Our club racers steer 1/28 scale indoor cars, and the servos they can buy are either too weak or too slow.
We want our own micro RC servo motor: a position servo that turns the steering horn to the angle the receiver asks for.

1. Torque: 2 kg cm (0.196 N m) at stall on 6 V. The steering link pulls on the horn 10 mm from the shaft.
2. Speed: 60 degrees in 0.1 s or less, unloaded, on 6 V.
3. Travel: 60 degrees either way for pulses of 900 to 2,100 microseconds, centre at 1,500. No more than 1.5 degrees of free play at the horn.
4. Duty: hold 0.06 N m steadily, and survive a jammed wheel. The car's horn is sprung against crash shocks.
5. Supply: the receiver gives 3.7 to 6 V and at most 1 A, through a three-way ZH header of 1.5 mm pitch, 50 mm from the servo.
6. Mounting: two M2 screws, 24.4 mm apart on the centre line, onto a plate with an opening 21 mm long and 9 mm wide. Above the plate there is room 32 mm long, 9 mm wide and 13 mm high, shaft included; below it, 15 mm of depth.
7. Horns: standard 20-tooth micro horns, about 3.8 mm across the spline, held by an M2 screw.
8. Mass: it sells in the 6 g class, so 7 g at most without lead and plug.
9. Environment: dusty indoor tracks, -10 to 60 °C. It sits in plain view and gets scuffed, so it needs a dark, hard-wearing finish. Racers must be able to open it with a small screwdriver.
10. Volume: 1,500 a year, made by a small precision-parts shop. It has no gear hob below module 0.3 and no reamer below 2 mm.

**Design reasoning**

**Torque through a 9 mm opening**

The opening is the hard limit. With side walls of 0.5 mm and 0.1 mm a side for glue, an 8 mm motor needs 9.2 mm, so it won't pass. A 7 mm motor fits a body 8.2 mm wide. I choose a coreless brushed one, 7 x 8.8 mm, because its winding turns without an iron core and so reverses quickly. It gives 0.83 mN m at stall and 50,000 rpm on 6 V.

Bridge, shunt and lead add 0.3 ohm to the motor's 6, so 95% of the supply reaches a winding at 20 °C. With about 60% gear efficiency, 0.196 N m then needs 0.196 / (0.00083 x 0.952 x 0.6), or about 413:1. At 60 °C the winding has 16% more resistance and takes 6 / (6.96 + 0.3) = 0.826 A, where its 0.83 mN m need 1 A. So the ratio must be at least 0.196 / (0.00083 x 0.826 x 0.6), or 476:1.

Four stages would save a gear. With a last stage of 3:1, the other three must each give about 5.4:1, which is 10 to 54 teeth. At module 0.15 that wheel is 8.28 mm across, in a room of 8.0 mm at the very most. It can't turn there. At module 0.14 it would still be 7.73 mm, and the walls of a body 8.2 mm wide leave 7.2 mm. So I take five stages: 10:43, three of 12:40, and 11:33. That is 478:1; a first stage of 10:40 would give 444:1 and, hot, only 0.183 N m. The first mesh has module 0.14, because at 0.15 its wheel would be 6.63 mm across, and the lip round it leaves 6.5 mm.

Stall torque is 0.00083 x 0.826 x 478 x 0.6 = 0.197 N m at 60 °C, before what the magnet loses in the heat. At 20 °C and below, the controller's cap of 0.89 A holds it to 0.00083 x 0.89 x 478 x 0.6 = 0.212 N m. Speed is 6 x 50,000 / 478 = 628 degrees a second.

One axis for each gear also fails. The centre distances add up to 19.81 mm, before the motor's radius and the output wheel's, against an opening of 21 mm. So the four compound gears alternate on two pins between motor and output, each wheel one level above the last. Motor and output are then 12.01 mm apart and the body is 20.5 mm long.

**Teeth that the shop can make**

At stall the last mesh carries 0.212 / 0.0033 = 64 N. On a 2 mm face of module 0.2, with a form factor near 0.35, that is 64 / (2 x 0.2 x 0.35), about 460 MPa at the tooth root. Brass won't take that. The gears are 16MnCr5, case hardened about a fifth of a module deep so that the teeth keep a tough core. Whether sintered teeth bear repeated stalls either way, with the notch at their roots, must still be worked out. The fourth mesh sees 26 N, so its face is 1.1 mm where the faster ones have 0.6 mm.

No hob here goes below module 0.3, so each gear is moulded in one piece from steel powder and sintered. The first three share one mould, with an insert for the first one's finer wheel; otherwise they differ only in length and bore. The fourth and the output need moulds of their own. The motor pinion sees only about 1 N at its teeth, so it is cut from drawn brass pinion wire and pressed on the shaft.

Backlash is 0.032 mm in the three fast meshes, where a tight spot would stall the motor, then 0.024 and 0.018 mm toward the horn. The last two give 0.15 and 0.31 degrees at the output. With the fast meshes and the play of pins and bearings, I expect about 1 degree.

**Pins and shaft under a 21 N link**

The last mesh pushes on the long pin with 64 / cos 20° = 68 N, 4.9 mm up a span of about 6.1 mm. Taken as simply supported, a 1 mm pin sees 68 x 4.9 x 1.2 / 6.1 = 66 N mm, or about 670 MPa. Its pressed foot brings that nearer 600, but the fourth mesh adds its 26 N lower down in the same direction, so I count on 600 to 700. Hardened 100Cr6 bears about 800, so it holds, without much to spare. The other pin is 0.8 mm. Both are pressed into the deck and slide into seats in the top case.

The link pulls with 0.212 / 0.010 = 21 N. If that adds to the gear force, the upper shaft bearing takes about 78 N. A plain bush there, at 0.1 friction and 2 mm radius, would cost 0.016 N m, which is all my torque margin at 20 °C and far more than I have at 60 °C. So a 4 x 7 x 2 ball bearing sits in a boss on the top case. The lower end carries less and runs in a phosphor bronze bush with a 2 mm bore, our smallest reamer.

The bearing fills the boss, so the position sensor goes under the deck: a 6 mm potentiometer turned by a flat on the shaft's end. To protect it, a pin under the output wheel meets a post at 66 degrees, 6 past the working travel. At stall that pin bears 0.212 / (0.0022 x sin 66°) = 105 N, which bends it to about 230 MPa.

**A case that holds the centres**

A moulded plastic case would be lighter, but at 0.5 mm walls nylon has about a twentieth of aluminium's stiffness, and it would keep the motor's heat in. I mill three parts from 6061-T6 and anodise them black. The top case's edge chamfer is cut before that; cut afterwards, it would be bare aluminium on an edge that shows and gets scuffed.

The seams follow the assembly. The middle case has a 1 mm deck; gears go on from above, motor and sensor from below. The top case carries the upper seats and the ears. The cover has 0.4 mm floors and is 1 mm deeper under the motor, where the bridge transistors hang from the board. Four M1 x 14 screws run from the cover through the middle case and form their thread in the top case, which they enter by at least 1.9 mm.

**Board, heat and lead**

The board is 0.8 mm FR4. Motor and potentiometer are soldered straight into it, so the only wires inside are the lead's short ends. A soft silicone pad, squeezed from 0.75 to 0.6 mm, holds the board against two seats of the middle case and leads heat to the cover. Left alone, a jammed motor would draw 6 / 6.3 = 0.95 A at 20 °C. At -10 °C its winding has 12% less resistance and would take about 1.08 A, more than the receiver gives. The controller therefore caps the motor current at 0.89 A, in reversals too. That still turns 0.89² x 6 = 4.8 W into heat in the winding, so after half a second the controller drops the current to a third, which leaves about 0.5 W and 0.07 N m.

The three wires leave at the output end through a silicone grommet, which the cover squeezes and which takes a pull on the lead.

**Putting it together**

Bush and pins are pressed into the deck, the bearing into the top case. The pinion is pressed on the motor and the grommet threaded on the lead; then motor, potentiometer and lead are soldered to the board in a nest. The group gets its glue and is pushed up until the board meets its seats; the bush centres the potentiometer. Then come gears one to four, the output gear, grease, top case, grommet, cover with its pad, and screws. Four screws open it again for gears or grease. Motor and sensor are bonded and soldered, so they are not track repairs.

**Check against the brief**

The buyer's answer on mass holds up the release, and so do stall torque and speed.

- Stall torque: not shown. The sums give 0.212 N m at 20 °C and 0.197 N m with the winding at 60 °C, against 0.196 N m, if the gears do reach 60% efficiency, which is to be tested. Hot, that leaves no torque to spare if the gears fall short of 60% or driving heats the winding further. A neodymium magnet would also lose about 4%, which leaves 0.189 N m, a miss. So the motor must give more torque at no less speed, and stall torque is to be tested at 60 °C, on a servo warm from driving.
- Speed: 60 / 628 = 0.096 s at the motor's free speed, which leaves only about 4% for the greased gears and for getting up to speed, so 0.1 s isn't shown. What both cost is to be worked out and tested; if it is more, the motor must be faster, as a lower ratio would cost torque.
- Travel: met mechanically, with stops at 66 degrees. The pulse range rests on the controller's firmware, which isn't listed here and is to be tested.
- Free play: about 1 degree expected; to be tested.
- Duty: 0.07 N m by a current limit that the same firmware must keep; the temperature it settles at, and a long jam, are to be tested.
- Supply: met at stall, in the cold too, if the same firmware keeps its cap: 0.89 A for the motor and 0.01 A for the logic make 0.90 A, of 1 A allowed. Hard reversals, which can briefly draw more, and running on 3.7 V are to be tested. The lead runs about 60 mm to its ZH plug.
- Mounting: met in size. The body is 20.5 x 8.2 mm (opening 21 x 9), 28.7 mm over the ears (room 32), 11.5 mm above the plate (room 13) and 12.8 mm below (room 15). The ear holes are 2.1 mm, 24.4 mm apart. The lead leaves through the end, where the opening has only 0.5 mm to spare, so the servo must go in tilted, lead end first; that is to be tried on the real plate.
- Horn: 20 teeth, 3.8 mm, M2 thread; to be tried on real horns before a lot is made.
- Mass: missed. Case 2.9, motor and pinion 1.65, compound gears and pins 0.75, output gear 0.9, bearing, bush and screws 0.7, the rest 0.45: about 7.35 g, of which the plug is under 0.1 g, against the 7 g allowed without it and the 6.4 g I budgeted. The board's components, solder and grease aren't drawn and come on top. The metal case and steel gears are what I trade for it. A magnesium case, which the model doesn't have, would weigh about 2.9 x 1.8 / 2.7 = 1.9 g and bring the total to about 6.4 g, but it is a third less stiff, and its chips can catch fire. It needs a shop equipped for that, another dark finish, and its gear centres under load, threads and press fits tried afresh: does the buyer want that, or will a little over 7.3 g do?
- Environment: to be tested, for dust and temperature alike. The upper seam is stepped and the grommet closes the lead's exit, but the lower seam is mostly a plain joint, and 0.2 mm stays open round the spline, above the bearing. If dust gets in, the cover needs a lip all round and the shaft a seal; neither is in the model yet.
- Finish: met, black anodised, the top edge's chamfer included. Opening: met, with four cross-recess screws.
- Shop limits: met, with one risk. The compound gears' bores are too small for us to finish after hardening, so they are broached before it, and the first lot must be gauged for movement.
- Volume: not shown; the milling hours for 1,500 cases a year and the cost of the gear moulds are to be worked out.

design.py (build123d, millimetres) builds the pieces and their assembly, and ends with product, the parts list, where each made piece names the folder of its shop programs. Its other words: bodies: what moves as one, the first standing still; joins: how the copies of a body hold; joints: a tree, each at 0 in the pose drawn; couples: gears, screws, belts and cables; cables: drawn only; order: each copy with the way it comes from, and how far; show: about six seconds of the product at work; yearly: how many are made in a year; spec: the ratings, loads, sizes and flows of such a product; drives: what moves each axis; tools: tool points with their payload; tolerances: datums, sizes and fits that matter, by piece.

FILE: design.py
"""Coreless digital micro servo, 6 g class, 2 kg cm.

Servo coordinates: X along the case toward the output end, Y across it,
Z along the output shaft, 0 at the gear deck, which is the upper seam.
"""
import math

from build123d import *


# Case: top with boss and ears, middle, bottom cover
LENGTH, WIDTH, EDGE_R = 20.5, 8.2, 0.5
TOP_H, MIDDLE_H, COVER_H = 5.2, 8, 3.8
WALL, SKIN = 0.5, 0.4  # side walls; floor and ceiling
ROOM_R = WIDTH / 2 - WALL
BOSS_R, BOSS_H = 4.15, 3.4
BOSS_Z = TOP_H + BOSS_H
LOBE_R, LOBE_BLEND = 2.8, 1.1  # the lobe beside the boss covers the last pinion
CHAMFER = 0.3  # cut before anodising, so that it turns black too
CHAMFER_END = 2.5  # from the output axis to where the chamfer runs out beside the boss
CHAMFER_RUN = 1.9  # radius of that run-out
EAR_SPAN, EAR_W, EAR_T, EAR_R, EAR_BLEND = 28.7, 5.9, 0.8, 0.8, 2.6
EAR_PITCH, EAR_HOLE = 24.4, 2.1  # M2 mounting screws
BULGE_H, RAMP_X, RAMP_R = 1, (-2.1, -0.6), 1.6  # the cover is deeper under the motor
RECESS_R, RECESS_H = 1, 0.7  # round the screw heads
SEAM_BREAK = 0.08
SEAM_Z = -MIDDLE_H
BOTTOM_Z = SEAM_Z - COVER_H

# Case screws, M1 x 0.25; no tap in stock is this small, so they form their own thread in the top case
SCREW_D, SCREW_PITCH, SCREW_L, HEAD_D, HEAD_H = 1, 0.25, 14, 1.7, 0.7
SCREW_INSET, SCREW_HOLE, PILOT_D, PILOT_DEPTH = 0.9, 1.1, 0.9, 3.8
SCREWS = [(sx * (LENGTH / 2 - SCREW_INSET), sy * (WIDTH / 2 - SCREW_INSET)) for sx in (-1, 1) for sy in (-1, 1)]

# Gear train from the motor on: module, pinion teeth, wheel teeth, face width. At module 0.15 the first wheel would touch the deck's lip
STAGES = [(0.14, 10, 43, 0.6), (0.15, 12, 40, 0.6), (0.15, 12, 40, 0.6), (0.15, 12, 40, 1.1), (0.2, 11, 33, 2)]
PRESSURE_ANGLE, SHIFT = 20, 0.4
PINION_TOOTH, WHEEL_TOOTH = (0.9, 1.4), (1, 1.25)  # addendum and dedendum in modules: the pinions have blunt tips and deep roots
# Backlash of each mesh: most in the fast ones, where a tight spot would stall the motor, least in the last, which the horn feels.
# With the play of pins and bearings the horn has 1 degree of lost motion.
BACKLASH, PINION_THINNING = [0.032, 0.032, 0.032, 0.024, 0.018], 0.012
LEVEL_GAPS, END_PLAY, STACK_PLAY = [0.15, 0.2, 0.2, 0.2, 0.25], 0.03, 0.05  # the gap under each wheel
CENTRES = [m * (pinion + wheel) / 2 for m, pinion, wheel, _ in STAGES]
LEVELS = [sum(s[3] for s in STAGES[:k]) + sum(LEVEL_GAPS[:k + 1]) for k in range(len(STAGES))]
WHEEL_TOPS = [z + s[3] for z, s in zip(LEVELS, STAGES)]
RATIO = math.prod(wheel / pinion for _, pinion, wheel, _ in STAGES)  # 478
MOTOR_STALL, MOTOR_RPM, EFFICIENCY = 0.00083, 50000, 0.6  # N m and rpm at 6 V
MOTOR_OHMS, BRIDGE_OHMS, SHUNT_OHMS, LEAD_OHMS = 6, 0.2, 0.05, 0.05
MOTOR_SHARE = MOTOR_OHMS / (MOTOR_OHMS + BRIDGE_OHMS + SHUNT_OHMS + LEAD_OHMS)  # of the supply, at stall
CURRENT_CAP = 0.89  # A, kept by the controller; MOTOR_STALL takes 1 A
STALL_TORQUE = round(MOTOR_STALL * min(MOTOR_SHARE, CURRENT_CAP) * RATIO * EFFICIENCY, 3)  # 0.212 N m at 20 C
SPEED = round(6 * MOTOR_RPM / RATIO)  # 628 degrees a second
OUTPUT_X = (LENGTH - WIDTH) / 2
PIN_B_X = OUTPUT_X - CENTRES[4]
PIN_C_X = PIN_B_X - CENTRES[1]
MOTOR_X = PIN_C_X - CENTRES[0]
GEAR_X = [PIN_C_X, PIN_B_X, PIN_C_X, PIN_B_X]
GEAR_TOPS = [z - END_PLAY for z in LEVELS[2:4]] + [z + END_PLAY for z in WHEEL_TOPS[3:]]  # gears 3 and 4 ride on the pinions of gears 1 and 2
# Gear pins, ground to 0.002 under size: pressed through the deck until flush below it, sliding in the top case.
# At stall each bends by about 600 MPa, leaning on its upper seat; hardened 100Cr6 bears 800 for good
PIN_B_D, PIN_B_L, PIN_C_D, PIN_C_L = 1, 9.8, 0.8, 5.5
PIN_GRIP, PIN_PLAY, PIN_TOP_PLAY, PIN_CHAMFER, PIN_MOUTH, PIN_SEAT_ANGLE = 0.01, 0.008, 0.1, 0.15, 0.2, 118
PIN_C_PLAY, SEAT_POSITION = 0.02, 0.02  # pin C's seat in the top case takes up what the two cases' seats differ in place
GEAR_BORES = [pin + PIN_PLAY for pin in (PIN_C_D, PIN_B_D, PIN_C_D, PIN_B_D)]
WEB_T, RIM_W, WEB_HUB_D = 0.5, 0.45, 2.8

# Output gear; the spline takes 20-tooth micro servo horns and their M2 screw
SPLINE_D, SPLINE_ROOT, SPLINE_TEETH, SPLINE_LAND, SPLINE_L, SPLINE_LEAD = 3.8, 3.2, 20, 0.1, 2.9, 0.4
TIP_Z = BOSS_Z + SPLINE_L
HORN_THREAD, HORN_DEPTH, HORN_CORE, HORN_CORE_DEPTH, HORN_MOUTH = 2, 4, 1.6, 7, 2.3
STEM_D, JOURNAL_D, KEY_D, KEY_FLAT, KEY_L, KEY_LEAD = 2.3, 1.985, 1.5, 0.4, 1.7, 0.2
SHOULDER_D, CORING_H, STOP_BOSS_D = 4.6, 1.4, 1.7
TRAVEL = 60
STOP_D, STOP_L, STOP_RADIUS = 1.4, 0.9, 2.2  # the pin under the wheel meets a post 66 degrees either way

# Bearings: MR74 in the boss, a flanged bronze bush in the deck
BEARING_BORE, BEARING_OD, BEARING_W, INNER_RING_OD, OUTER_RING_ID = 4, 7, 2, 4.9, 6.1
BEARING_Z = WHEEL_TOPS[4] + LEVEL_GAPS[0]
BEARING_SEAT, BEARING_JOURNAL, SEAT_LEAD = BEARING_OD - 0.01, BEARING_BORE - 0.005, 0.1  # N7 in the boss, g5 on the shaft, and shut in between two shoulders
SHAFT_HOLE, RELIEF_D, RELIEF_H = 4.2, 5.6, 0.1
BUSH_BORE = 2  # the smallest reamer in stock
BUSH_SEAT, BUSH_GRIP, FLANGE_D, FLANGE_T, BUSH_L = 3, 0.02, 3.4, 0.4, 1.5  # its end stands out under the deck and centres the potentiometer

# Inside of the top case and the middle case
CEILING_Z = TOP_H - SKIN
PIN_BOSS_D, PINION_ROOM_R = 2, 2.1
PIN_BOSS_Z, WHEEL_ROOM_Z = GEAR_TOPS[2] + STACK_PLAY, GEAR_TOPS[3] + STACK_PLAY  # the faces that keep the gears down
BOSS_RELIEF_Z = WHEEL_TOPS[3] + 0.3  # pin C's boss is cut back to here over the fourth wheel
DECK_T, BEAM_T, BEAM_W = 1, 2.2, 2.1  # a beam across the deck's underside deepens the seat of pin B
# For each pin: x, diameter, foot, length, and its seat's mouth and play in the top case
PINS = [(PIN_B_X, PIN_B_D, -BEAM_T, PIN_B_L, WHEEL_ROOM_Z, PIN_PLAY), (PIN_C_X, PIN_C_D, -DECK_T, PIN_C_L, PIN_BOSS_Z, PIN_C_PLAY)]
# Diameter and floor of the drilled hole that runs on past each of these blind seats and takes the broach's chips
CHIP_ROOMS = [(0.9, BOSS_Z - SKIN), (0.75, CEILING_Z)]
LAND_D, SADDLE_D, SADDLE_BORE, SADDLE_OPEN = 2, 2.8, 1.6, 0.5  # gears 1 and 2 ride on these; the saddle is open toward the first wheel
PILOT_PLAY, LIP_W, LIP_H = 0.02, 0.33, 0.6
DECK_R = ROOM_R - PILOT_PLAY - LIP_W
POST_X, POST_Y, POST_H = (-3.3, 0.2), 1.75, 3.6  # the two stops for the output wheel's pin, from the output axis
RIB_X, RIB_W, RIB_Y, SEAT_L = 3.3, 1.2, 3.05, 1.6  # a rib on each side wall ends in a seat for the board, which also locates the cover
CORNER_R, POCKET_R = 0.8, 1.3
COVER_PILOT_W, MOTOR_END_X = 3.6, MOTOR_X + 0.05  # the cover's pilot at the motor end, and the centre of the room's round end
LEAD_IN, EDGE_BREAK = 0.3, 0.12

# Motor, potentiometer, board and lead
MOTOR_D, MOTOR_L, NOSE_D, NOSE_L, SHAFT_D, SHAFT_L = 7, 8.8, 3, 0.8, 0.8, 2.1
MOTOR_Z = -DECK_T - 0.2  # the board's seats set the height; the glue line under the deck takes up the motor's length
MOTOR_PIN_DS, MOTOR_PIN_L, MOTOR_PIN_Y = (0.8, 0.5), 1.2, 2.35  # the plus pin is the thick one, so the motor fits the board one way only
MOTOR_PINION_Z, MOTOR_PINION_L = -0.3, 1.2
MOTOR_PINION_BORE, MOTOR_PINION_BAND = SHAFT_D - 0.015, 0.005  # broached and gauged, for a press fit on the motor's h6 shaft
POT_D, POT_T, POT_FLOOR, POT_BLOCK, POT_BORE, POT_ROTOR_D = 6, 2.2, 0.25, 3.2, BUSH_SEAT + BUSH_GRIP + 0.02, 2.98
POT_PIN_D, POT_PIN_X, POT_PITCH, POT_PIN_OUT = 0.4, -2.6, 1.27, 0.15  # three long pins, straight into the board
BOARD_T = 0.8  # the thinnest laminate in stock
BOARD_X, BOARD_R, BOARD_END, HOLE_PLAY = 5.5, 3.45, 7.9, 0.2
BOARD_TOP = MOTOR_Z - MOTOR_L
BOARD_Z = BOARD_TOP - BOARD_T
FLOOR_Z = BOTTOM_Z + SKIN
LEDGE_Z, WELL_X = -10.6, -2.5
PAD_L, PAD_W, PAD_T = 8, 5.6, 0.75  # soft gap filler, squeezed to 0.6 right under the board's seats; it holds the board on them and leads its heat to the cover
WIRE_D, LEAD_PAD_X = 1.2, 7.1
NOTCH_W, LEAD_Z = 4.6, (SEAM_Z + LEDGE_Z) / 2
GROMMET_X, GROMMET_W, GROMMET_H = BOARD_END + 0.1, 5.5, 2.9  # squeezed to 2.6 between the middle case and the cover's notch

# Plug: JST ZHR-3, 1.5 pitch, for the receiver's ZH header
PLUG_PITCH, PLUG_L, PLUG_W, PLUG_H, PLUG_FLANGE_W, PLUG_FLANGE_L = 1.5, 4.8, 4.9, 2.5, 6, 0.9
CAVITY_W, CAVITY_H, CAVITY_L = 1.25, 1.5, 4.3

BELOW = (Align.CENTER, Align.CENTER, Align.MAX)
ABOVE = (Align.CENTER, Align.CENTER, Align.MIN)


def polar(radius, angle):
    return radius * math.cos(angle), radius * math.sin(angle)


def level(z):
    return Plane.XY.offset(z)


def case_outline():
    with BuildSketch() as outline:
        RectangleRounded(LENGTH, WIDTH, EDGE_R)
    return outline.sketch


def stadium(x0, x1, radius):
    """Two half circles about x0 and x1, and the straights between them."""
    with BuildSketch() as outline:
        with Locations(((x0 + x1) / 2, 0)):
            SlotCenterToCenter(x1 - x0, 2 * radius)
    return outline.sketch


def round_room(x0, x1, radius):
    """A half circle about x0, and straights to a square end with round corners at x1."""
    with BuildSketch() as outline:
        with Locations((x0, 0)):
            Circle(radius)
        with Locations(((x0 + x1) / 2, 0)):
            Rectangle(abs(x1 - x0), 2 * radius)
        with Locations((x1, 0)):
            Rectangle(2 * radius, 2 * radius, align=(Align.MIN if x1 > x0 else Align.MAX, Align.CENTER), mode=Mode.SUBTRACT)
        fillet(outline.vertices().filter_by(lambda v: abs(v.X - x1) < 0.01 and abs(v.Y) > radius / 2), POCKET_R)
    return outline.sketch


def ear_outline():
    """Both ears and the case between them; hollow blends run into the case's round edges."""
    edge = Vector(LENGTH / 2 - EDGE_R, WIDTH / 2 - EDGE_R)
    rise = EAR_W / 2 + EAR_BLEND - edge.Y
    blend = edge + Vector(math.sqrt((EAR_BLEND + EDGE_R) ** 2 - rise**2), rise)
    touch = edge + (blend - edge).normalized() * EDGE_R
    with BuildSketch() as outline:
        with BuildLine():
            Line((0, WIDTH / 2), (edge.X, WIDTH / 2))
            RadiusArc((edge.X, WIDTH / 2), touch, EDGE_R)
            RadiusArc(touch, (blend.X, EAR_W / 2), -EAR_BLEND)
            FilletPolyline((blend.X, EAR_W / 2), (EAR_SPAN / 2, EAR_W / 2), (EAR_SPAN / 2, 0), radius=EAR_R)
            mirror(about=Plane.XZ)
            mirror(about=Plane.YZ)
        make_face()
    return outline.sketch


def boss_outline():
    with BuildSketch() as outline:
        with Locations((OUTPUT_X, 0)):
            Circle(BOSS_R)
        add(stadium(PIN_B_X, OUTPUT_X, LOBE_R))
        corners = outline.vertices().filter_by(lambda v: PIN_B_X + 0.5 < v.X < OUTPUT_X and abs(abs(v.Y) - LOBE_R) < 0.01)
        fillet(corners, LOBE_BLEND)
        add(case_outline(), mode=Mode.INTERSECT)
    return outline.sketch


def chamfer_ends():
    """Centres of the six run-outs of the top chamfer, round the boss."""
    out = WIDTH / 2 + CHAMFER_RUN - CHAMFER
    return [(OUTPUT_X + dx, side * dy) for side in (-1, 1) for dx, dy in ((-CHAMFER_END, out), (CHAMFER_END, out), (out, CHAMFER_END))]


def wheel_room():
    """The room for the output wheel and the last pinion, under the boss and its lobe."""
    with BuildSketch() as outline:
        with Locations((OUTPUT_X, 0)):
            Circle(ROOM_R)
        add(stadium(PIN_B_X, OUTPUT_X, PINION_ROOM_R))
    return outline.sketch


def make_top_case():
    with BuildPart() as case:
        extrude(case_outline(), TOP_H)
        chamfer(case.edges().group_by(Axis.Z)[-1], CHAMFER)
        with BuildSketch():
            add(case_outline())
            with Locations((OUTPUT_X, 0)):
                Rectangle(2 * CHAMFER_END, WIDTH, mode=Mode.INTERSECT)
            with Locations((LENGTH / 2, 0)):
                Rectangle(WIDTH / 2, 2 * CHAMFER_END, align=(Align.MAX, Align.CENTER))
        extrude(amount=TOP_H)
        with Locations(*[(x, y, TOP_H) for x, y in chamfer_ends()]):
            Cone(0, CHAMFER_RUN, CHAMFER_RUN, align=BELOW, mode=Mode.SUBTRACT)
        extrude(level(TOP_H) * boss_outline(), BOSS_H, dir=(0, 0, 1))
        extrude(ear_outline(), EAR_T, dir=(0, 0, 1))
        with Locations(level(EAR_T)), GridLocations(EAR_PITCH, 0, 2, 1):
            Hole(EAR_HOLE / 2, EAR_T)
        # Gear room, with a boss for pin C
        with BuildSketch():
            add(stadium(-OUTPUT_X, OUTPUT_X, ROOM_R))
        extrude(amount=CEILING_Z, mode=Mode.SUBTRACT)
        with Locations((PIN_C_X, 0, PIN_BOSS_Z)):
            Cylinder(PIN_BOSS_D / 2, CEILING_Z - PIN_BOSS_Z, align=ABOVE)
        with Locations((PIN_B_X, 0)):
            Cylinder(DECK_R, BOSS_RELIEF_Z, align=ABOVE, mode=Mode.SUBTRACT)
        extrude(wheel_room(), WHEEL_ROOM_Z, dir=(0, 0, 1), mode=Mode.SUBTRACT)
        # Bearing seat with its lead-in, relieved over the inner ring
        with Locations((OUTPUT_X, 0, WHEEL_ROOM_Z)):
            Cone(BEARING_SEAT / 2 + SEAT_LEAD, BEARING_SEAT / 2, SEAT_LEAD, align=ABOVE, mode=Mode.SUBTRACT)
        with Locations((OUTPUT_X, 0, BEARING_Z)):
            Cylinder(BEARING_SEAT / 2, BEARING_W, align=ABOVE, mode=Mode.SUBTRACT)
            Cylinder(RELIEF_D / 2, BEARING_W + RELIEF_H, align=ABOVE, mode=Mode.SUBTRACT)
            Cylinder(SHAFT_HOLE / 2, BOSS_H, align=ABOVE, mode=Mode.SUBTRACT)
        for (x, diameter, foot, length, mouth, play), (drilled, floor) in zip(PINS, CHIP_ROOMS):
            radius = (diameter + play) / 2
            with Locations((x, 0, mouth)):
                Cylinder(drilled / 2, floor - mouth, align=ABOVE, mode=Mode.SUBTRACT)
                Cylinder(radius, foot + length + PIN_TOP_PLAY - mouth, align=ABOVE, mode=Mode.SUBTRACT)
                Cone(radius + PIN_MOUTH, radius, PIN_MOUTH, align=ABOVE, mode=Mode.SUBTRACT)
        with Locations(*SCREWS):
            Cylinder(PILOT_D / 2, PILOT_DEPTH, align=ABOVE, mode=Mode.SUBTRACT)
    return case.part


def deck_outline():
    """The gear deck, inside the lip that locates the top case. It narrows between the two posts."""
    face = OUTPUT_X + POST_X[1]
    with BuildSketch() as outline:
        with Locations((OUTPUT_X, 0)):
            Circle(DECK_R)
        with Locations((face, 0)):
            Rectangle(WIDTH, WIDTH, align=(Align.MIN, Align.CENTER), mode=Mode.INTERSECT)
        fillet(outline.vertices().group_by(Axis.X)[0], CORNER_R)
        with Locations((face, 0)):
            Rectangle(face - PIN_B_X, 2 * POST_Y, align=(Align.MAX, Align.CENTER))
        add(stadium(-OUTPUT_X, PIN_B_X, DECK_R))
    return outline.sketch


def post_outline():
    """The two stops for the output wheel's pin; each tails off round the wheels on pin B."""
    with BuildSketch() as outline:
        with Locations((OUTPUT_X + sum(POST_X) / 2, 0)):
            Rectangle(POST_X[1] - POST_X[0], WIDTH)
        add(stadium(-OUTPUT_X, OUTPUT_X, ROOM_R - PILOT_PLAY), mode=Mode.INTERSECT)
        add(deck_outline(), mode=Mode.SUBTRACT)
    return outline.sketch


def saddle_outline():
    with BuildSketch() as outline:
        with Locations((PIN_B_X, 0)):
            Circle(SADDLE_D / 2)
            Circle(SADDLE_BORE / 2, mode=Mode.SUBTRACT)
        with Locations((PIN_B_X - SADDLE_OPEN, 0)):
            Rectangle(WIDTH, WIDTH, align=(Align.MAX, Align.CENTER), mode=Mode.SUBTRACT)
    return outline.sketch


def lower_room():
    """The room of motor and potentiometer, with a rib on each side wall."""
    with BuildSketch() as outline:
        add(round_room(MOTOR_END_X, RIB_X - RIB_W / 2, ROOM_R))
        add(round_room(OUTPUT_X, RIB_X + RIB_W / 2, ROOM_R))
        with Locations((RIB_X, 0)):
            Rectangle(RIB_W + 2 * POCKET_R, 2 * RIB_Y)
    return outline.sketch


def deck_pockets():
    """On either side of the beam: the motor's pocket, and the potentiometer's, whose flats keep it from turning."""
    return [round_room(MOTOR_END_X, PIN_B_X - BEAM_W / 2, ROOM_R), round_room(OUTPUT_X, PIN_B_X + BEAM_W / 2, RIB_Y)]


def seat_outline():
    with BuildSketch() as outline:
        with Locations((RIB_X, 0)):
            Rectangle(SEAT_L, 2 * (ROOM_R - PILOT_PLAY))
            Rectangle(SEAT_L, 2 * RIB_Y, mode=Mode.SUBTRACT)
    return outline.sketch


def pilot_outline():
    """What enters the bottom cover at the motor end."""
    with BuildSketch() as outline:
        add(stadium(-OUTPUT_X, 0, ROOM_R - PILOT_PLAY))
        Rectangle(LENGTH, COVER_PILOT_W, mode=Mode.INTERSECT)
        add(stadium(MOTOR_END_X, OUTPUT_X, ROOM_R), mode=Mode.SUBTRACT)
    return outline.sketch


def make_middle_case():
    with BuildPart() as case:
        extrude(case_outline(), -MIDDLE_H)
        ends = case.edges().group_by(Axis.Z)
        chamfer(ends[0] + ends[-1], SEAM_BREAK)
        # Lip and stops on the deck
        with BuildSketch():
            add(stadium(-OUTPUT_X, OUTPUT_X, ROOM_R - PILOT_PLAY))
        extrude(amount=LIP_H)
        chamfer(case.edges().group_by(Axis.Z)[-1], EDGE_BREAK)
        extrude(deck_outline(), LIP_H, dir=(0, 0, 1), mode=Mode.SUBTRACT)
        extrude(post_outline(), POST_H, dir=(0, 0, 1))
        chamfer(case.edges().group_by(Axis.Z)[-1].filter_by(lambda e: abs(e.center().Y) > ROOM_R - LEAD_IN / 2), LEAD_IN)
        extrude(saddle_outline(), LEVELS[1], dir=(0, 0, 1))
        with Locations((PIN_C_X, 0)):
            Cylinder(LAND_D / 2, LEVELS[0], align=ABOVE)
        # Room for motor and potentiometer; the motor is bonded in its round end
        extrude(level(-BEAM_T) * lower_room(), MIDDLE_H, dir=(0, 0, -1), mode=Mode.SUBTRACT)
        for pocket in deck_pockets():
            extrude(level(-DECK_T) * pocket, BEAM_T, dir=(0, 0, -1), mode=Mode.SUBTRACT)
        extrude(level(SEAM_Z) * pilot_outline(), LIP_H, dir=(0, 0, -1))
        extrude(level(SEAM_Z) * seat_outline(), SEAM_Z - BOARD_TOP, dir=(0, 0, -1))
        chamfer(case.edges().group_by(Axis.Z)[0].filter_by(lambda e: abs(e.center().Y) > ROOM_R - EDGE_BREAK), EDGE_BREAK)
        with Locations((MOTOR_X, 0)):
            Hole(NOSE_D / 2, DECK_T)
            with Locations((0, 0, -DECK_T)):
                Cone(NOSE_D / 2 + EDGE_BREAK, NOSE_D / 2, EDGE_BREAK, align=ABOVE, mode=Mode.SUBTRACT)
        with Locations((OUTPUT_X, 0)):
            Hole(BUSH_SEAT / 2, DECK_T)
        for (x, diameter, *_), mouth in zip(PINS, (0, LEVELS[0])):
            with Locations((x, 0, mouth)):
                CounterSinkHole((diameter - PIN_GRIP) / 2, diameter / 2 + EDGE_BREAK, BEAM_T, PIN_SEAT_ANGLE)
        with Locations(*SCREWS):
            Hole(SCREW_HOLE / 2, MIDDLE_H)
    return case.part


def bottom_line():
    """The cover's underside seen from the side: deep under the motor, then a blended ramp."""
    with BuildLine() as line:
        FilletPolyline((-LENGTH / 2, BOTTOM_Z - BULGE_H), (RAMP_X[0], BOTTOM_Z - BULGE_H), (RAMP_X[1], BOTTOM_Z), (LENGTH / 2, BOTTOM_Z), radius=RAMP_R)
    return line.line


def head_seat(x):
    """Z of the seat of a case screw's head."""
    return BOTTOM_Z + RECESS_H - (BULGE_H if x < 0 else 0)


def recess_outline(x, y):
    """The recess round the screw at x, y; it is open to the corner."""
    with BuildSketch() as outline:
        with Locations((x + math.copysign(RECESS_R, x), y + math.copysign(RECESS_R, y))):
            RectangleRounded(4 * RECESS_R, 4 * RECESS_R, RECESS_R)
    return outline.sketch


def cover_rooms():
    """Outline and floor of the board's room, which is narrower beside the screw recesses, and of the well for the motor's bridge."""
    return [(stadium(-OUTPUT_X, OUTPUT_X, ROOM_R), LEDGE_Z), (stadium(-BOARD_X, BOARD_X, ROOM_R), FLOOR_Z), (round_room(-BOARD_X, WELL_X, ROOM_R), FLOOR_Z - BULGE_H)]


def make_bottom_cover():
    with BuildPart() as cover:
        with BuildSketch(Plane.XZ):
            with BuildLine():
                add(bottom_line())
                Polyline((LENGTH / 2, BOTTOM_Z), (LENGTH / 2, SEAM_Z), (-LENGTH / 2, SEAM_Z), (-LENGTH / 2, BOTTOM_Z - BULGE_H))
            make_face()
        extrude(amount=WIDTH / 2, both=True)
        fillet(cover.edges().filter_by(Axis.Z), EDGE_R)
        for x, y in SCREWS:
            extrude(level(head_seat(x)) * recess_outline(x, y), RECESS_H, dir=(0, 0, -1), mode=Mode.SUBTRACT)
        for outline, z in cover_rooms():
            extrude(level(z) * outline, SEAM_Z - z, dir=(0, 0, 1), mode=Mode.SUBTRACT)
        with Locations((LENGTH / 2, 0, LEDGE_Z)):
            Box(WIDTH / 2, NOTCH_W, COVER_H, align=ABOVE, mode=Mode.SUBTRACT)
        with Locations(level(SEAM_Z)), Locations(*SCREWS):
            Hole(SCREW_HOLE / 2, COVER_H + BULGE_H)
    return cover.part


def teeth_outline(module, teeth, shift, tooth, thinning, gap_first=False):
    """Involute spur teeth with round roots; a tooth, or a gap, lies on +X."""
    alpha = math.radians(PRESSURE_ANGLE)
    pitch_r = module * teeth / 2
    base_r = pitch_r * math.cos(alpha)
    tip_r, root_r = pitch_r + module * (tooth[0] + shift), pitch_r - module * (tooth[1] - shift)
    foot_r = max(base_r, root_r + 0.3 * module)
    thickness = module * (math.pi / 2 + 2 * shift * math.tan(alpha)) - thinning
    step = 2 * math.pi / teeth

    def half(r):
        roll = math.acos(min(1, base_r / r))
        return thickness / (2 * pitch_r) + (math.tan(alpha) - alpha) - (math.tan(roll) - roll)

    with BuildSketch() as outline:
        with BuildLine():
            for k in range(teeth):
                mid = step * (k + 0.5 * gap_first)
                for side in (-1, 1):
                    ThreePointArc(*[polar(r, mid + side * half(r)) for r in (foot_r, (foot_r + tip_r) / 2, tip_r)])
                Line(polar(tip_r, mid - half(tip_r)), polar(tip_r, mid + half(tip_r)))
                ThreePointArc(polar(foot_r, mid + half(foot_r)), polar(root_r, mid + step / 2), polar(foot_r, mid + step - half(foot_r)))
        make_face()
    return outline.sketch


def pinion_outline(stage):
    module, teeth, _, _ = STAGES[stage]
    return teeth_outline(module, teeth, SHIFT, PINION_TOOTH, PINION_THINNING)


def wheel_outline(stage):
    """A gap faces the pinion that drives it."""
    module, _, teeth, _ = STAGES[stage]
    return teeth_outline(module, teeth, -SHIFT, WHEEL_TOOTH, BACKLASH[stage] - PINION_THINNING, gap_first=teeth % 2 == 0)


def rim_radius(stage):
    module, _, teeth, _ = STAGES[stage]
    return module * (teeth / 2 - WHEEL_TOOTH[1] - SHIFT) - RIM_W


def compound_gear(k, top, bore, stock=0):
    """Wheel k with the next stage's pinion on it, up to top. Stock is left on its flat underside. Gears 1 to 3 have the same pinion, gears 2 and 3 the same wheel too."""
    # no hob in stock is under module 0.3, so they are moulded in one from steel powder
    face = STAGES[k][3]
    with BuildPart() as gear:
        extrude(level(LEVELS[k] - stock) * wheel_outline(k), face + stock, dir=(0, 0, 1))
        if face > WEB_T + 0.2:
            with BuildSketch(level(LEVELS[k] + WEB_T)):
                Circle(rim_radius(k))
                Circle(WEB_HUB_D / 2, mode=Mode.SUBTRACT)
            extrude(amount=face, mode=Mode.SUBTRACT)
        extrude(level(WHEEL_TOPS[k]) * pinion_outline(k + 1), top - WHEEL_TOPS[k], dir=(0, 0, 1))
        with Locations((0, 0, top)):
            Hole(bore / 2)
    return gear.part


def make_first_gear():
    return compound_gear(0, GEAR_TOPS[0], GEAR_BORES[0])


def make_second_gear():
    return compound_gear(1, GEAR_TOPS[1], GEAR_BORES[1])


def make_third_gear():
    return compound_gear(2, GEAR_TOPS[2], GEAR_BORES[2])


def make_fourth_gear():
    return compound_gear(3, GEAR_TOPS[3], GEAR_BORES[3])


def make_motor_pinion():
    with BuildPart() as pinion:
        extrude(pinion_outline(0), MOTOR_PINION_L, dir=(0, 0, 1))
        Hole(MOTOR_PINION_BORE / 2, MOTOR_PINION_L)
    return pinion.part


def spline_outline():
    step = 2 * math.pi / SPLINE_TEETH
    tip, root = SPLINE_LAND / SPLINE_D, step / 2 - SPLINE_LAND / SPLINE_ROOT
    corners = [(SPLINE_ROOT, -root), (SPLINE_D, -tip), (SPLINE_D, tip), (SPLINE_ROOT, root)]
    with BuildSketch() as outline:
        Polygon(*[polar(d / 2, k * step + angle) for k in range(SPLINE_TEETH) for d, angle in corners], align=None)
    return outline.sketch


KEY_Z = -BUSH_L - KEY_L  # the stem's end, inside the potentiometer
THRUST_Z = FLANGE_T + 2 * END_PLAY  # the stem's shoulder, over the bush
JOURNAL_TOP = BEARING_Z + BEARING_W + RELIEF_H


def make_output_gear(stock=0, threaded=True):
    """Spline, bearing journal, wheel, stop pin, stem and potentiometer key in one. Stock is left for grinding what fits."""
    # Moulded from steel powder like the other gears, and the stop pin with it
    with BuildPart() as gear:
        extrude(level(JOURNAL_TOP) * spline_outline(), TIP_Z - JOURNAL_TOP, dir=(0, 0, 1))
        with BuildSketch(Plane.XZ):
            lead = SPLINE_D / 2 - SPLINE_LEAD
            Polygon((lead, TIP_Z), (lead + 1, TIP_Z - 1), (lead + 1, TIP_Z), align=None)
        revolve(axis=Axis.Z, mode=Mode.SUBTRACT)
        with BuildSketch(Plane.XZ):
            seat, journal, key = (diameter / 2 + stock for diameter in (BEARING_JOURNAL, JOURNAL_D, KEY_D))
            under, over = THRUST_Z - stock, BEARING_Z + stock
            Polygon((0, KEY_Z), (KEY_D / 2 - KEY_LEAD, KEY_Z), (key, KEY_Z + KEY_LEAD + stock), (key, -BUSH_L),
                    (journal, LEAD_IN - BUSH_L), (journal, under), (STEM_D / 2, under),
                    (STEM_D / 2, WHEEL_TOPS[4]), (SHOULDER_D / 2, WHEEL_TOPS[4]), (SHOULDER_D / 2, over), (seat, over),
                    (seat, JOURNAL_TOP - RELIEF_H), (SPLINE_D / 2 + 0.02, JOURNAL_TOP), (0, JOURNAL_TOP), align=None)
        revolve(axis=Axis.Z)
        extrude(level(LEVELS[4]) * wheel_outline(4), STAGES[4][3], dir=(0, 0, 1))
        # The wheel is cored from below, but for a spoke that carries the stop pin
        with BuildSketch(level(LEVELS[4])) as coring:
            Circle(rim_radius(4))
            Circle(WEB_HUB_D / 2, mode=Mode.SUBTRACT)
            Rectangle(ROOM_R, STOP_BOSS_D, align=(Align.MIN, Align.CENTER), mode=Mode.SUBTRACT)
            fillet(coring.vertices().filter_by(lambda v: v.X > 0), LEAD_IN)
        extrude(amount=CORING_H, mode=Mode.SUBTRACT)
        # The key's flat, with a lead-in
        with BuildSketch(Plane.XZ):
            flat = KEY_FLAT + stock
            Polygon((KEY_FLAT - KEY_LEAD, KEY_Z), (STEM_D, KEY_Z), (STEM_D, -BUSH_L), (flat, -BUSH_L), (flat, KEY_Z + KEY_LEAD + stock), align=None)
        extrude(amount=STEM_D, both=True, mode=Mode.SUBTRACT)
        with Locations((STOP_RADIUS, 0, LEVELS[4])):
            Cylinder(STOP_D / 2, STOP_L, align=BELOW)
        with Locations((0, 0, TIP_Z)):
            Cylinder(HORN_CORE / 2, HORN_CORE_DEPTH, align=BELOW, mode=Mode.SUBTRACT)
            Cone(HORN_CORE / 2, HORN_MOUTH / 2, (HORN_MOUTH - HORN_CORE) / 2, align=BELOW, mode=Mode.SUBTRACT)
            if threaded:
                Cylinder(HORN_THREAD / 2, HORN_DEPTH, align=BELOW, mode=Mode.SUBTRACT)
    return gear.part


def make_bush():
    with BuildPart() as bush:
        with BuildSketch(Plane.XZ):
            seat = (BUSH_SEAT + BUSH_GRIP) / 2
            Polygon((BUSH_BORE / 2, -BUSH_L), (seat - EDGE_BREAK, -BUSH_L), (seat, LEAD_IN - BUSH_L), (seat, 0),
                    (FLANGE_D / 2, 0), (FLANGE_D / 2, FLANGE_T), (BUSH_BORE / 2, FLANGE_T), align=None)
        revolve(axis=Axis.Z)
    return bush.part


def make_thermal_pad():
    with BuildPart() as pad:
        with BuildSketch():
            RectangleRounded(PAD_L, PAD_W, CORNER_R)
        extrude(amount=PAD_T)
    return pad.part


def make_grommet():
    """The closed case squeezes it onto the lead. Its shoulders bear on the cover's round wall and take a pull; the board's end takes a push."""
    with BuildPart() as grommet:
        with BuildSketch():
            with Locations((GROMMET_X, 0)):
                Rectangle(WIDTH, GROMMET_W, align=(Align.MIN, Align.CENTER))
                add(stadium(-GROMMET_X, OUTPUT_X - GROMMET_X, ROOM_R), mode=Mode.INTERSECT)
                Rectangle(LENGTH / 2 - GROMMET_X, NOTCH_W, align=(Align.MIN, Align.CENTER))
        extrude(amount=GROMMET_H / 2, both=True)
        with BuildSketch(Plane.YZ):
            SlotCenterToCenter(2 * WIRE_D, WIRE_D)
        extrude(amount=LENGTH, mode=Mode.SUBTRACT)
    return grommet.part


MOTOR_PINS = [((MOTOR_X, side * MOTOR_PIN_Y), diameter) for side, diameter in zip((-1, 1), MOTOR_PIN_DS)]
POT_PINS = [((OUTPUT_X + POT_PIN_X, k * POT_PITCH), POT_PIN_D) for k in (-1, 0, 1)]


def make_board():
    with BuildPart() as board:
        with BuildSketch():
            add(stadium(-BOARD_X, BOARD_X, BOARD_R))
            with Locations((BOARD_END, 0)):
                Rectangle(WIDTH, WIDTH, align=(Align.MIN, Align.CENTER), mode=Mode.SUBTRACT)
        extrude(amount=BOARD_T)
        for place, diameter in MOTOR_PINS + POT_PINS:
            with Locations(place):
                Hole((diameter + HOLE_PLAY) / 2, BOARD_T)
    return board.part


# Bought parts


def make_pin(diameter, length):
    with BuildPart() as pin:
        Cylinder(diameter / 2, length, align=ABOVE)
        chamfer(pin.edges().filter_by(GeomType.CIRCLE), PIN_CHAMFER)
    return pin.part


def make_ring(bore, outside):
    with BuildPart() as ring:
        Cylinder(outside / 2, BEARING_W, align=ABOVE)
        Hole(bore / 2, BEARING_W)
    return ring.part


def make_outer_ring():
    with BuildPart() as ring:
        add(make_ring(OUTER_RING_ID, BEARING_OD))
        with BuildSketch(level(BEARING_W / 4)):
            Circle(OUTER_RING_ID / 2)
            Circle(INNER_RING_OD / 2 + 0.04, mode=Mode.SUBTRACT)
        extrude(amount=BEARING_W / 2)
    return ring.part


def make_case_screw():
    with BuildPart() as screw:
        Cylinder(HEAD_D / 2, HEAD_H, align=ABOVE)
        fillet(screw.edges().sort_by(Axis.Z)[-1], HEAD_H / 4)
        with Locations((0, 0, HEAD_H)):
            for turn in (0, 90):
                Box(SCREW_D, SCREW_D / 4, HEAD_H * 0.6, rotation=(0, 0, turn), align=BELOW, mode=Mode.SUBTRACT)
        Cylinder(SCREW_D / 2, SCREW_L, align=BELOW)
        chamfer(screw.edges().sort_by(Axis.Z)[0], EDGE_BREAK)
    return screw.part


def make_motor_stator():
    """Can, magnet, front bearing and brush cap with its two pins; the front face is at Z = 0."""
    with BuildPart() as motor:
        Cylinder(MOTOR_D / 2, MOTOR_L, align=BELOW)
        chamfer(motor.edges().filter_by(GeomType.CIRCLE), 0.2)
        Cylinder(NOSE_D / 2 - 0.01, NOSE_L, align=ABOVE)
        Hole(SHAFT_D / 2 + 0.02, MOTOR_L - 1)
        for (_, y), diameter in MOTOR_PINS:
            with Locations((0, y, -MOTOR_L)):
                Cylinder(diameter / 2, MOTOR_PIN_L, align=BELOW)
    return motor.part


def make_motor_rotor():
    with BuildPart() as rotor:
        Cylinder(SHAFT_D / 2, SHAFT_L, align=ABOVE)
        Cylinder(SHAFT_D / 2, MOTOR_L - 1.05, align=BELOW)
    return rotor.part


def make_pot_body():
    """Its bore sits on the bush's end, and its terminal block lies between the flats of its pocket; the mounting face is at Z = 0."""
    with BuildPart() as pot:
        extrude(round_room(0, -POT_BLOCK, POT_D / 2), POT_T, dir=(0, 0, -1))
        chamfer(pot.edges().group_by(Axis.Z)[-1], LEAD_IN)
        CounterSinkHole(POT_BORE / 2, POT_BORE / 2 + SEAM_BREAK, POT_T - POT_FLOOR, 90)
        Hole(KEY_D / 2 + KEY_LEAD, POT_T)
        with Locations(*[(POT_PIN_X, y, -POT_T) for (_, y), _ in POT_PINS]):
            Cylinder(POT_PIN_D / 2, POT_PIN_OUT - BOARD_Z - DECK_T - POT_T, align=BELOW)
    return pot.part


def make_pot_rotor():
    """Its D hole takes the output's key without play."""
    with BuildPart() as rotor:
        with BuildSketch(level(POT_FLOOR + END_PLAY - POT_T)):
            Circle(POT_ROTOR_D / 2)
            with BuildSketch(mode=Mode.PRIVATE) as key:
                Circle(KEY_D / 2)
                with Locations((KEY_FLAT, 0)):
                    Rectangle(STEM_D, STEM_D, align=(Align.MIN, Align.CENTER), mode=Mode.SUBTRACT)
            add(key.sketch, mode=Mode.SUBTRACT)
        extrude(amount=KEY_L - POT_FLOOR - 0.1)
    return rotor.part


def make_plug_housing():
    """The wires enter at X = 0; it lies on Z = 0."""
    rear = (Align.MIN, Align.CENTER, Align.CENTER)
    with BuildPart() as plug:
        with Locations((0, 0, PLUG_H / 2)):
            Box(PLUG_L, PLUG_W, PLUG_H, align=rear)
            chamfer(plug.edges().group_by(Axis.X)[-1], 0.25)
            Box(PLUG_FLANGE_L, PLUG_FLANGE_W, PLUG_H, align=rear)
            with Locations((0, 0, PLUG_H / 4)):
                Box(PLUG_L - 0.6, PLUG_FLANGE_W - 0.3, PLUG_H / 4, align=rear)  # keying ribs
            with GridLocations(0, PLUG_PITCH, 1, 3):
                Box(CAVITY_L, CAVITY_W, CAVITY_H, align=rear, mode=Mode.SUBTRACT)
                Box(PLUG_L, 0.6, 0.6, align=rear, mode=Mode.SUBTRACT)
                with Locations((PLUG_L / 2, 0, PLUG_H / 2)):
                    Box(1.2, 0.8, PLUG_H, align=rear, mode=Mode.SUBTRACT)  # latch windows
    return plug.part


def make_plug_contact():
    """A crimp barrel and socket, with a lance that catches in the housing's window."""
    rear = (Align.MIN, Align.CENTER, Align.CENTER)
    with BuildPart() as contact:
        with Locations((0.6, 0, 0)):
            Box(CAVITY_L - 0.6, CAVITY_W - 0.05, CAVITY_H, align=rear)
            Box(CAVITY_L, CAVITY_W - 0.35, CAVITY_H - 0.5, align=rear, mode=Mode.SUBTRACT)
        with BuildSketch(Plane.XZ):
            foot = CAVITY_H / 2
            Polygon((PLUG_L / 2, foot), (PLUG_L / 2 + 1.1, foot), (PLUG_L / 2, foot + 0.35), align=None)
        extrude(amount=0.3, both=True)
    return contact.part


LYING = Location((0, 0, WIDTH / 2), (90, 0, 0))
SHAFT_WAY, BACK_WAY = [0, -1, 0], [0, 1, 0]
PLUG_AT, PLUG_TURN = (9.9, 55.9), 130
PLUG = Location((*PLUG_AT, 0), (0, 0, PLUG_TURN))


def at(x, y=0, z=0):
    return LYING * Pos(x, y, z)


def point(x, y=0, z=0):
    return list(at(x, y, z).position)

if __name__ == "__main__":
    screw, contact = make_case_screw(), make_plug_contact()
    assembly = Compound(children=[
        LYING * make_middle_case(),  # Middle case-1
        LYING * make_top_case(),  # Top case-1
        LYING * make_bottom_cover(),  # Bottom cover-1
        *[at(x, y, head_seat(x)) * Rot(180, 0, 0) * screw for x, y in SCREWS],  # Case screw
        at(OUTPUT_X) * make_output_gear(),  # Output gear-1
        at(OUTPUT_X, 0, BEARING_Z) * make_outer_ring(),  # Bearing outer ring-1
        at(OUTPUT_X, 0, BEARING_Z) * make_ring(BEARING_BORE, INNER_RING_OD),  # Bearing inner ring-1
        at(OUTPUT_X) * make_bush(),  # Bush-1
        at(PIN_B_X, 0, -BEAM_T) * make_pin(PIN_B_D, PIN_B_L),  # Long gear pin-1
        at(PIN_C_X, 0, -DECK_T) * make_pin(PIN_C_D, PIN_C_L),  # Short gear pin-1
        at(GEAR_X[0]) * make_first_gear(),  # First gear-1
        at(GEAR_X[1]) * make_second_gear(),  # Second gear-1
        at(GEAR_X[2]) * make_third_gear(),  # Third gear-1
        at(GEAR_X[3]) * make_fourth_gear(),  # Fourth gear-1
        at(MOTOR_X, 0, MOTOR_PINION_Z) * make_motor_pinion(),  # Motor pinion-1
        at(MOTOR_X, 0, MOTOR_Z) * make_motor_stator(),  # Motor stator-1
        at(MOTOR_X, 0, MOTOR_Z) * make_motor_rotor(),  # Motor rotor-1
        at(OUTPUT_X, 0, -DECK_T) * make_pot_body(),  # Potentiometer body-1
        at(OUTPUT_X, 0, -DECK_T) * make_pot_rotor(),  # Potentiometer rotor-1
        at(0, 0, BOARD_Z) * make_board(),  # Control board-1
        at(RIB_X, 0, FLOOR_Z) * make_thermal_pad(),  # Thermal pad-1
        at(0, 0, LEAD_Z) * make_grommet(),  # Lead grommet-1
        PLUG * make_plug_housing(),  # Plug housing-1
        *[PLUG * Pos(0, k * PLUG_PITCH, PLUG_H / 2) * contact for k in (-1, 0, 1)],  # Plug contact
    ])

# The lead's middle line outside the case: x, y, z and the lean of its flat from upright
LEAD_WAY = [(13.6, 10.1, 4.1, 0), (17.2, 11.1, 4.1, 0), (20.7, 13, 4.1, 0), (23.5, 16, 4.1, 0), (25, 20.4, 4.1, 0), (25.1, 27.8, 4, 0),
            (23.4, 35.9, 3.8, 0), (19.2, 42.7, 3.3, 0), (15.2, 48.4, 2.6, 15), (12.4, 52.4, 1.9, 55)]


def lead_wire(k):
    """Wire k of the flat lead (-1, 0, 1), from its pad on the board to its contact in the plug."""
    way = [["case", point(x, k * WIRE_D, LEAD_Z), [1, 0, 0]] for x in (LEAD_PAD_X, LENGTH / 2 + 0.3)]
    middle = [Vector(point(LENGTH / 2, 0, LEAD_Z)), *(Vector(p[:3]) for p in LEAD_WAY), Vector(*PLUG_AT, PLUG_H / 2)]
    for before, here, after, (*_, lean) in zip(middle, middle[1:], middle[2:], LEAD_WAY):
        ahead = ((here - before).normalized() + (after - here).normalized()).normalized()
        right = ahead.cross(Vector(0, 0, 1)).normalized()
        across = Vector(0, 0, math.cos(math.radians(lean))) + right * math.sin(math.radians(lean))
        way.append(["case", list(here + across * (k * WIRE_D)), list(ahead)])
    into = [*polar(1, math.radians(PLUG_TURN)), 0]
    way += [["case", list((PLUG * Pos(x, -k * PLUG_PITCH, PLUG_H / 2)).position), into] for x in (-0.5, 0.6)]
    return {"d": WIRE_D, "finish": "black rubber", "through": way}


GEARS = ["First gear-1", "Second gear-1", "Third gear-1", "Fourth gear-1"]
TRAIN = list(zip(["rotor", "gear 1", "gear 2", "gear 3", "gear 4", "output"], ["Motor pinion-1", *GEARS, "Output gear-1"]))
CASE_SCREWS = [f"Case screw-{k}" for k in (1, 2, 3, 4)]
CONTACTS = [f"Plug contact-{k}" for k in (1, 2, 3)]
CASE = {"material": "aluminium 6061-T6", "finish": "black anodised"}
GEAR = {"material": "case-hardening steel 16MnCr5", "finish": "steel"}
MOTOR = f"coreless brushed DC motor {MOTOR_D} x {MOTOR_L} mm with built-in suppression capacitor, 6 V, 1 A at stall, {MOTOR_RPM} rpm"
POT = "rotary potentiometer 5k, 6 mm, hollow D rotor, three long pins at 1.27"
BEARING = "ball bearing MR74 4 x 7 x 2"

product = {
    "name": "Coreless digital micro servo, 2 kg cm",
    "yearly": 1500,
    "pieces": {
        "Top case": {"folder": "top_case", **CASE},
        "Middle case": {"folder": "middle_case", **CASE},
        "Bottom cover": {"folder": "bottom_cover", **CASE},
        "Output gear": {"folder": "output_gear", **GEAR},
        "First gear": {"folder": "first_gear", **GEAR},
        "Second gear": {"folder": "second_gear", **GEAR},
        "Third gear": {"folder": "third_gear", **GEAR},
        "Fourth gear": {"folder": "fourth_gear", **GEAR},
        "Motor pinion": {"folder": "motor_pinion", "material": "brass C360", "finish": "brass"},
        "Bush": {"folder": "bush", "material": "phosphor bronze", "finish": "bronze"},
        "Control board": {"folder": "control_board", "material": "FR4", "finish": "green plastic"},
        "Thermal pad": {"folder": "thermal_pad", "material": "silicone", "finish": "grey rubber"},  # a ceramic-filled grade, 1.5 W/mK or more
        "Lead grommet": {"folder": "lead_grommet", "material": "silicone", "finish": "black rubber"},
        "Case screw": {"bought": "thread-forming pan head screw M1 x 14, cross recess, nickel plated", "material": "steel", "finish": "nickel",
                       "threads": [{"male": True, "d": SCREW_D, "pitch": -SCREW_PITCH, "from": [0, 0, 4 - SCREW_L], "to": [0, 0, -SCREW_L]}]},
        "Long gear pin": {"bought": f"hardened ground steel pin {PIN_B_D} x {PIN_B_L}, needle roller grade G2", "material": "bearing steel 100Cr6", "finish": "steel"},
        "Short gear pin": {"bought": f"hardened ground steel pin {PIN_C_D} x {PIN_C_L}, needle roller grade G2", "material": "bearing steel 100Cr6", "finish": "steel"},
        "Bearing outer ring": {"bought": BEARING, "material": "bearing steel 100Cr6", "finish": "steel", "grams": 0.15},
        "Bearing inner ring": {"bought": BEARING, "material": "bearing steel 100Cr6", "finish": "steel", "grams": 0.08},
        "Motor stator": {"bought": MOTOR, "material": "steel", "finish": "nickel", "grams": 1.6},
        "Motor rotor": {"bought": MOTOR, "material": "steel", "finish": "steel", "grams": 0.05},
        "Potentiometer body": {"bought": POT, "material": "PBT-GF30", "finish": "#4f9e45 plastic", "grams": 0.12},
        "Potentiometer rotor": {"bought": POT, "material": "acetal (POM)", "finish": "black plastic", "grams": 0.02},
        "Plug housing": {"bought": "JST ZHR-3 plug housing, 3 ways, 1.5 pitch, 50 V 1 A", "material": "PA6", "finish": "#eeece2 plastic"},  # PA66
        "Plug contact": {"bought": "crimp contact for JST ZH housings, 26 AWG", "material": "phosphor bronze", "finish": "tin", "grams": 0.01},
    },
    # In each case piece the pins' seats are made in one set-up with the seat of the output's bearing or bush
    "tolerances": {
        "Middle case": {"general": "ISO 2768-mK", "features": [{"at": [x, 0, foot / 2], "position": SEAT_POSITION} for x, _, foot, *_ in PINS]},
        "Top case": {"general": "ISO 2768-mK", "features": [{"at": [x, 0, mouth + 2 * PIN_MOUTH], "position": SEAT_POSITION} for x, *_, mouth, _ in PINS]},
        "Motor pinion": {"general": "ISO 2768-mK", "features": [{"at": [0, 0, MOTOR_PINION_L / 2], "size": [0, MOTOR_PINION_BAND]}]},
    },
    "bodies": {
        "case": ["Middle case-1"],
        "output": ["Output gear-1", "Bearing inner ring-1", "Potentiometer rotor-1"],  # the ring slides on, and friction alone turns it
        **{body: [copy] for body, copy in TRAIN[1:5]},
        "rotor": ["Motor rotor-1", "Motor pinion-1"],
    },
    "joins": [
        *[[copy, "Middle case-1", "press"] for copy in ("Bush-1", "Long gear pin-1", "Short gear pin-1")],
        ["Bearing outer ring-1", "Top case-1", "press"],
        ["Motor pinion-1", "Motor rotor-1", "press"],
        ["Motor stator-1", "Middle case-1", "glue"],
        ["Potentiometer body-1", "Middle case-1", "glue"],
        ["Control board-1", "Motor stator-1", "solder"],
        ["Control board-1", "Potentiometer body-1", "solder"],
        ["Thermal pad-1", "Bottom cover-1", "glue"],
        *[[copy, "Plug housing-1", "snap"] for copy in CONTACTS],
    ],
    "joints": [
        {"name": "output", "type": "hinge", "on": "case", "moves": "output", "at": point(OUTPUT_X, 0, BEARING_Z), "axis": SHAFT_WAY, "range": [-TRAVEL, TRAVEL]},
        *[{"name": body, "type": "hinge", "on": "case", "moves": body, "at": point(x, 0, z), "axis": SHAFT_WAY}
          for (body, _), x, z in zip(TRAIN, [MOTOR_X, *GEAR_X], [MOTOR_Z, *LEVELS])],
    ],
    "couples": [{"follows": TRAIN[k][0], "drive": TRAIN[k + 1][0], "ratio": -STAGES[k][2] / STAGES[k][1], "between": [TRAIN[k][1], TRAIN[k + 1][1]]} for k in (4, 3, 2, 1, 0)],
    "drives": [{"joint": "output", "by": ["Motor stator-1", "Motor rotor-1"], "rated": round(STALL_TORQUE / 3, 3), "peak": STALL_TORQUE, "speed": SPEED, "brake": False}],
    "tools": [{"on": "Output gear-1", "at": point(OUTPUT_X, 0, TIP_Z), "payload_kg": 2}],
    # Rail V+: 3.7 to 6 V, 0.9 A at stall, from the receiver by the lead's middle wire to J1.2; ground on J1.3; the pulse on J1.1.
    # Rail +3V3: 10 mA, from regulator U2 to the controller U1 and the potentiometer.
    # Motor: the bridge Q1, Q2, Q4, Q5 (1.7 A, each gate on its own pin of U1), by its own two pins in the board; U1 reads its current at the shunt R3.
    # Potentiometer: U1's converter, by its own three pins in the board.
    # It has no brake, fuse or stop button: the bridge shorts the motor, and unplugging frees it.
    # U1 closes the position loop, stores neutral and end points, caps the motor current at 0.89 A, and holds it to the rated third once its square has summed to
    # half a second of stall; its program isn't listed here
    "cables": [lead_wire(k) for k in (-1, 0, 1)],
    "order": [
        {"put": ["Middle case-1"]},
        {"put": ["Bush-1", "Long gear pin-1", "Short gear pin-1"], "from": SHAFT_WAY, "travel": 10},
        # Motor, potentiometer and lead are soldered to the board in the open, in a nest with the case's seats; the lead carries its grommet
        {"group": "drive", "steps": [
            {"put": ["Motor stator-1", "Motor rotor-1"]},
            {"put": ["Motor pinion-1"], "from": SHAFT_WAY, "travel": 4},
            {"put": ["Control board-1"], "from": BACK_WAY, "travel": 5},
            {"put": ["Potentiometer body-1", "Potentiometer rotor-1"], "from": SHAFT_WAY, "travel": 5},
        ]},
        # It goes in as one until the board meets its seats, so the board clocks the motor and the bush centres the potentiometer before the glue sets
        {"put": ["@drive"], "from": BACK_WAY, "travel": 14},
        # Teeth, pins and bush are greased; the grease isn't drawn
        *[{"put": [copy], "from": SHAFT_WAY, "travel": 10} for copy in GEARS],
        {"put": ["Output gear-1"], "from": SHAFT_WAY, "travel": 12},
        {"group": "top", "steps": [{"put": ["Top case-1"]}, {"put": ["Bearing outer ring-1", "Bearing inner ring-1"], "from": BACK_WAY, "travel": 10}]},
        {"put": ["@top"], "from": SHAFT_WAY, "travel": 14},
        {"put": ["Lead grommet-1"], "from": BACK_WAY, "travel": 5},
        {"group": "cover", "steps": [{"put": ["Bottom cover-1"]}, {"put": ["Thermal pad-1"], "from": SHAFT_WAY, "travel": 6}]},
        {"put": ["@cover"], "from": BACK_WAY, "travel": 8},
        {"put": CASE_SCREWS, "from": BACK_WAY, "travel": 16},
        {"put": ["Plug housing-1"], "from": [0, 0, 1], "travel": 10},
        *[{"put": [copy], "from": [*polar(-1, math.radians(PLUG_TURN)), 0], "travel": 6} for copy in CONTACTS],
    ],
    "show": [
        {"move": {"output": TRAVEL}, "seconds": 1}, {"move": {"output": -TRAVEL}, "seconds": 2}, {"move": {"output": 20}, "seconds": 1.2},
        {"move": {"output": -20}, "seconds": 0.8}, {"move": {"output": 0}, "seconds": 1},
    ],
    # The mass is an estimate for the 6 g class, without the lead; as drawn it is 7.35 g with the plug.
    "spec": {"grams": 6.4, "volts": 6, "watts": 6, "celsius": [-10, 60], "loads": [{"joint": "output", "newton_metres": 0.196}]},
}
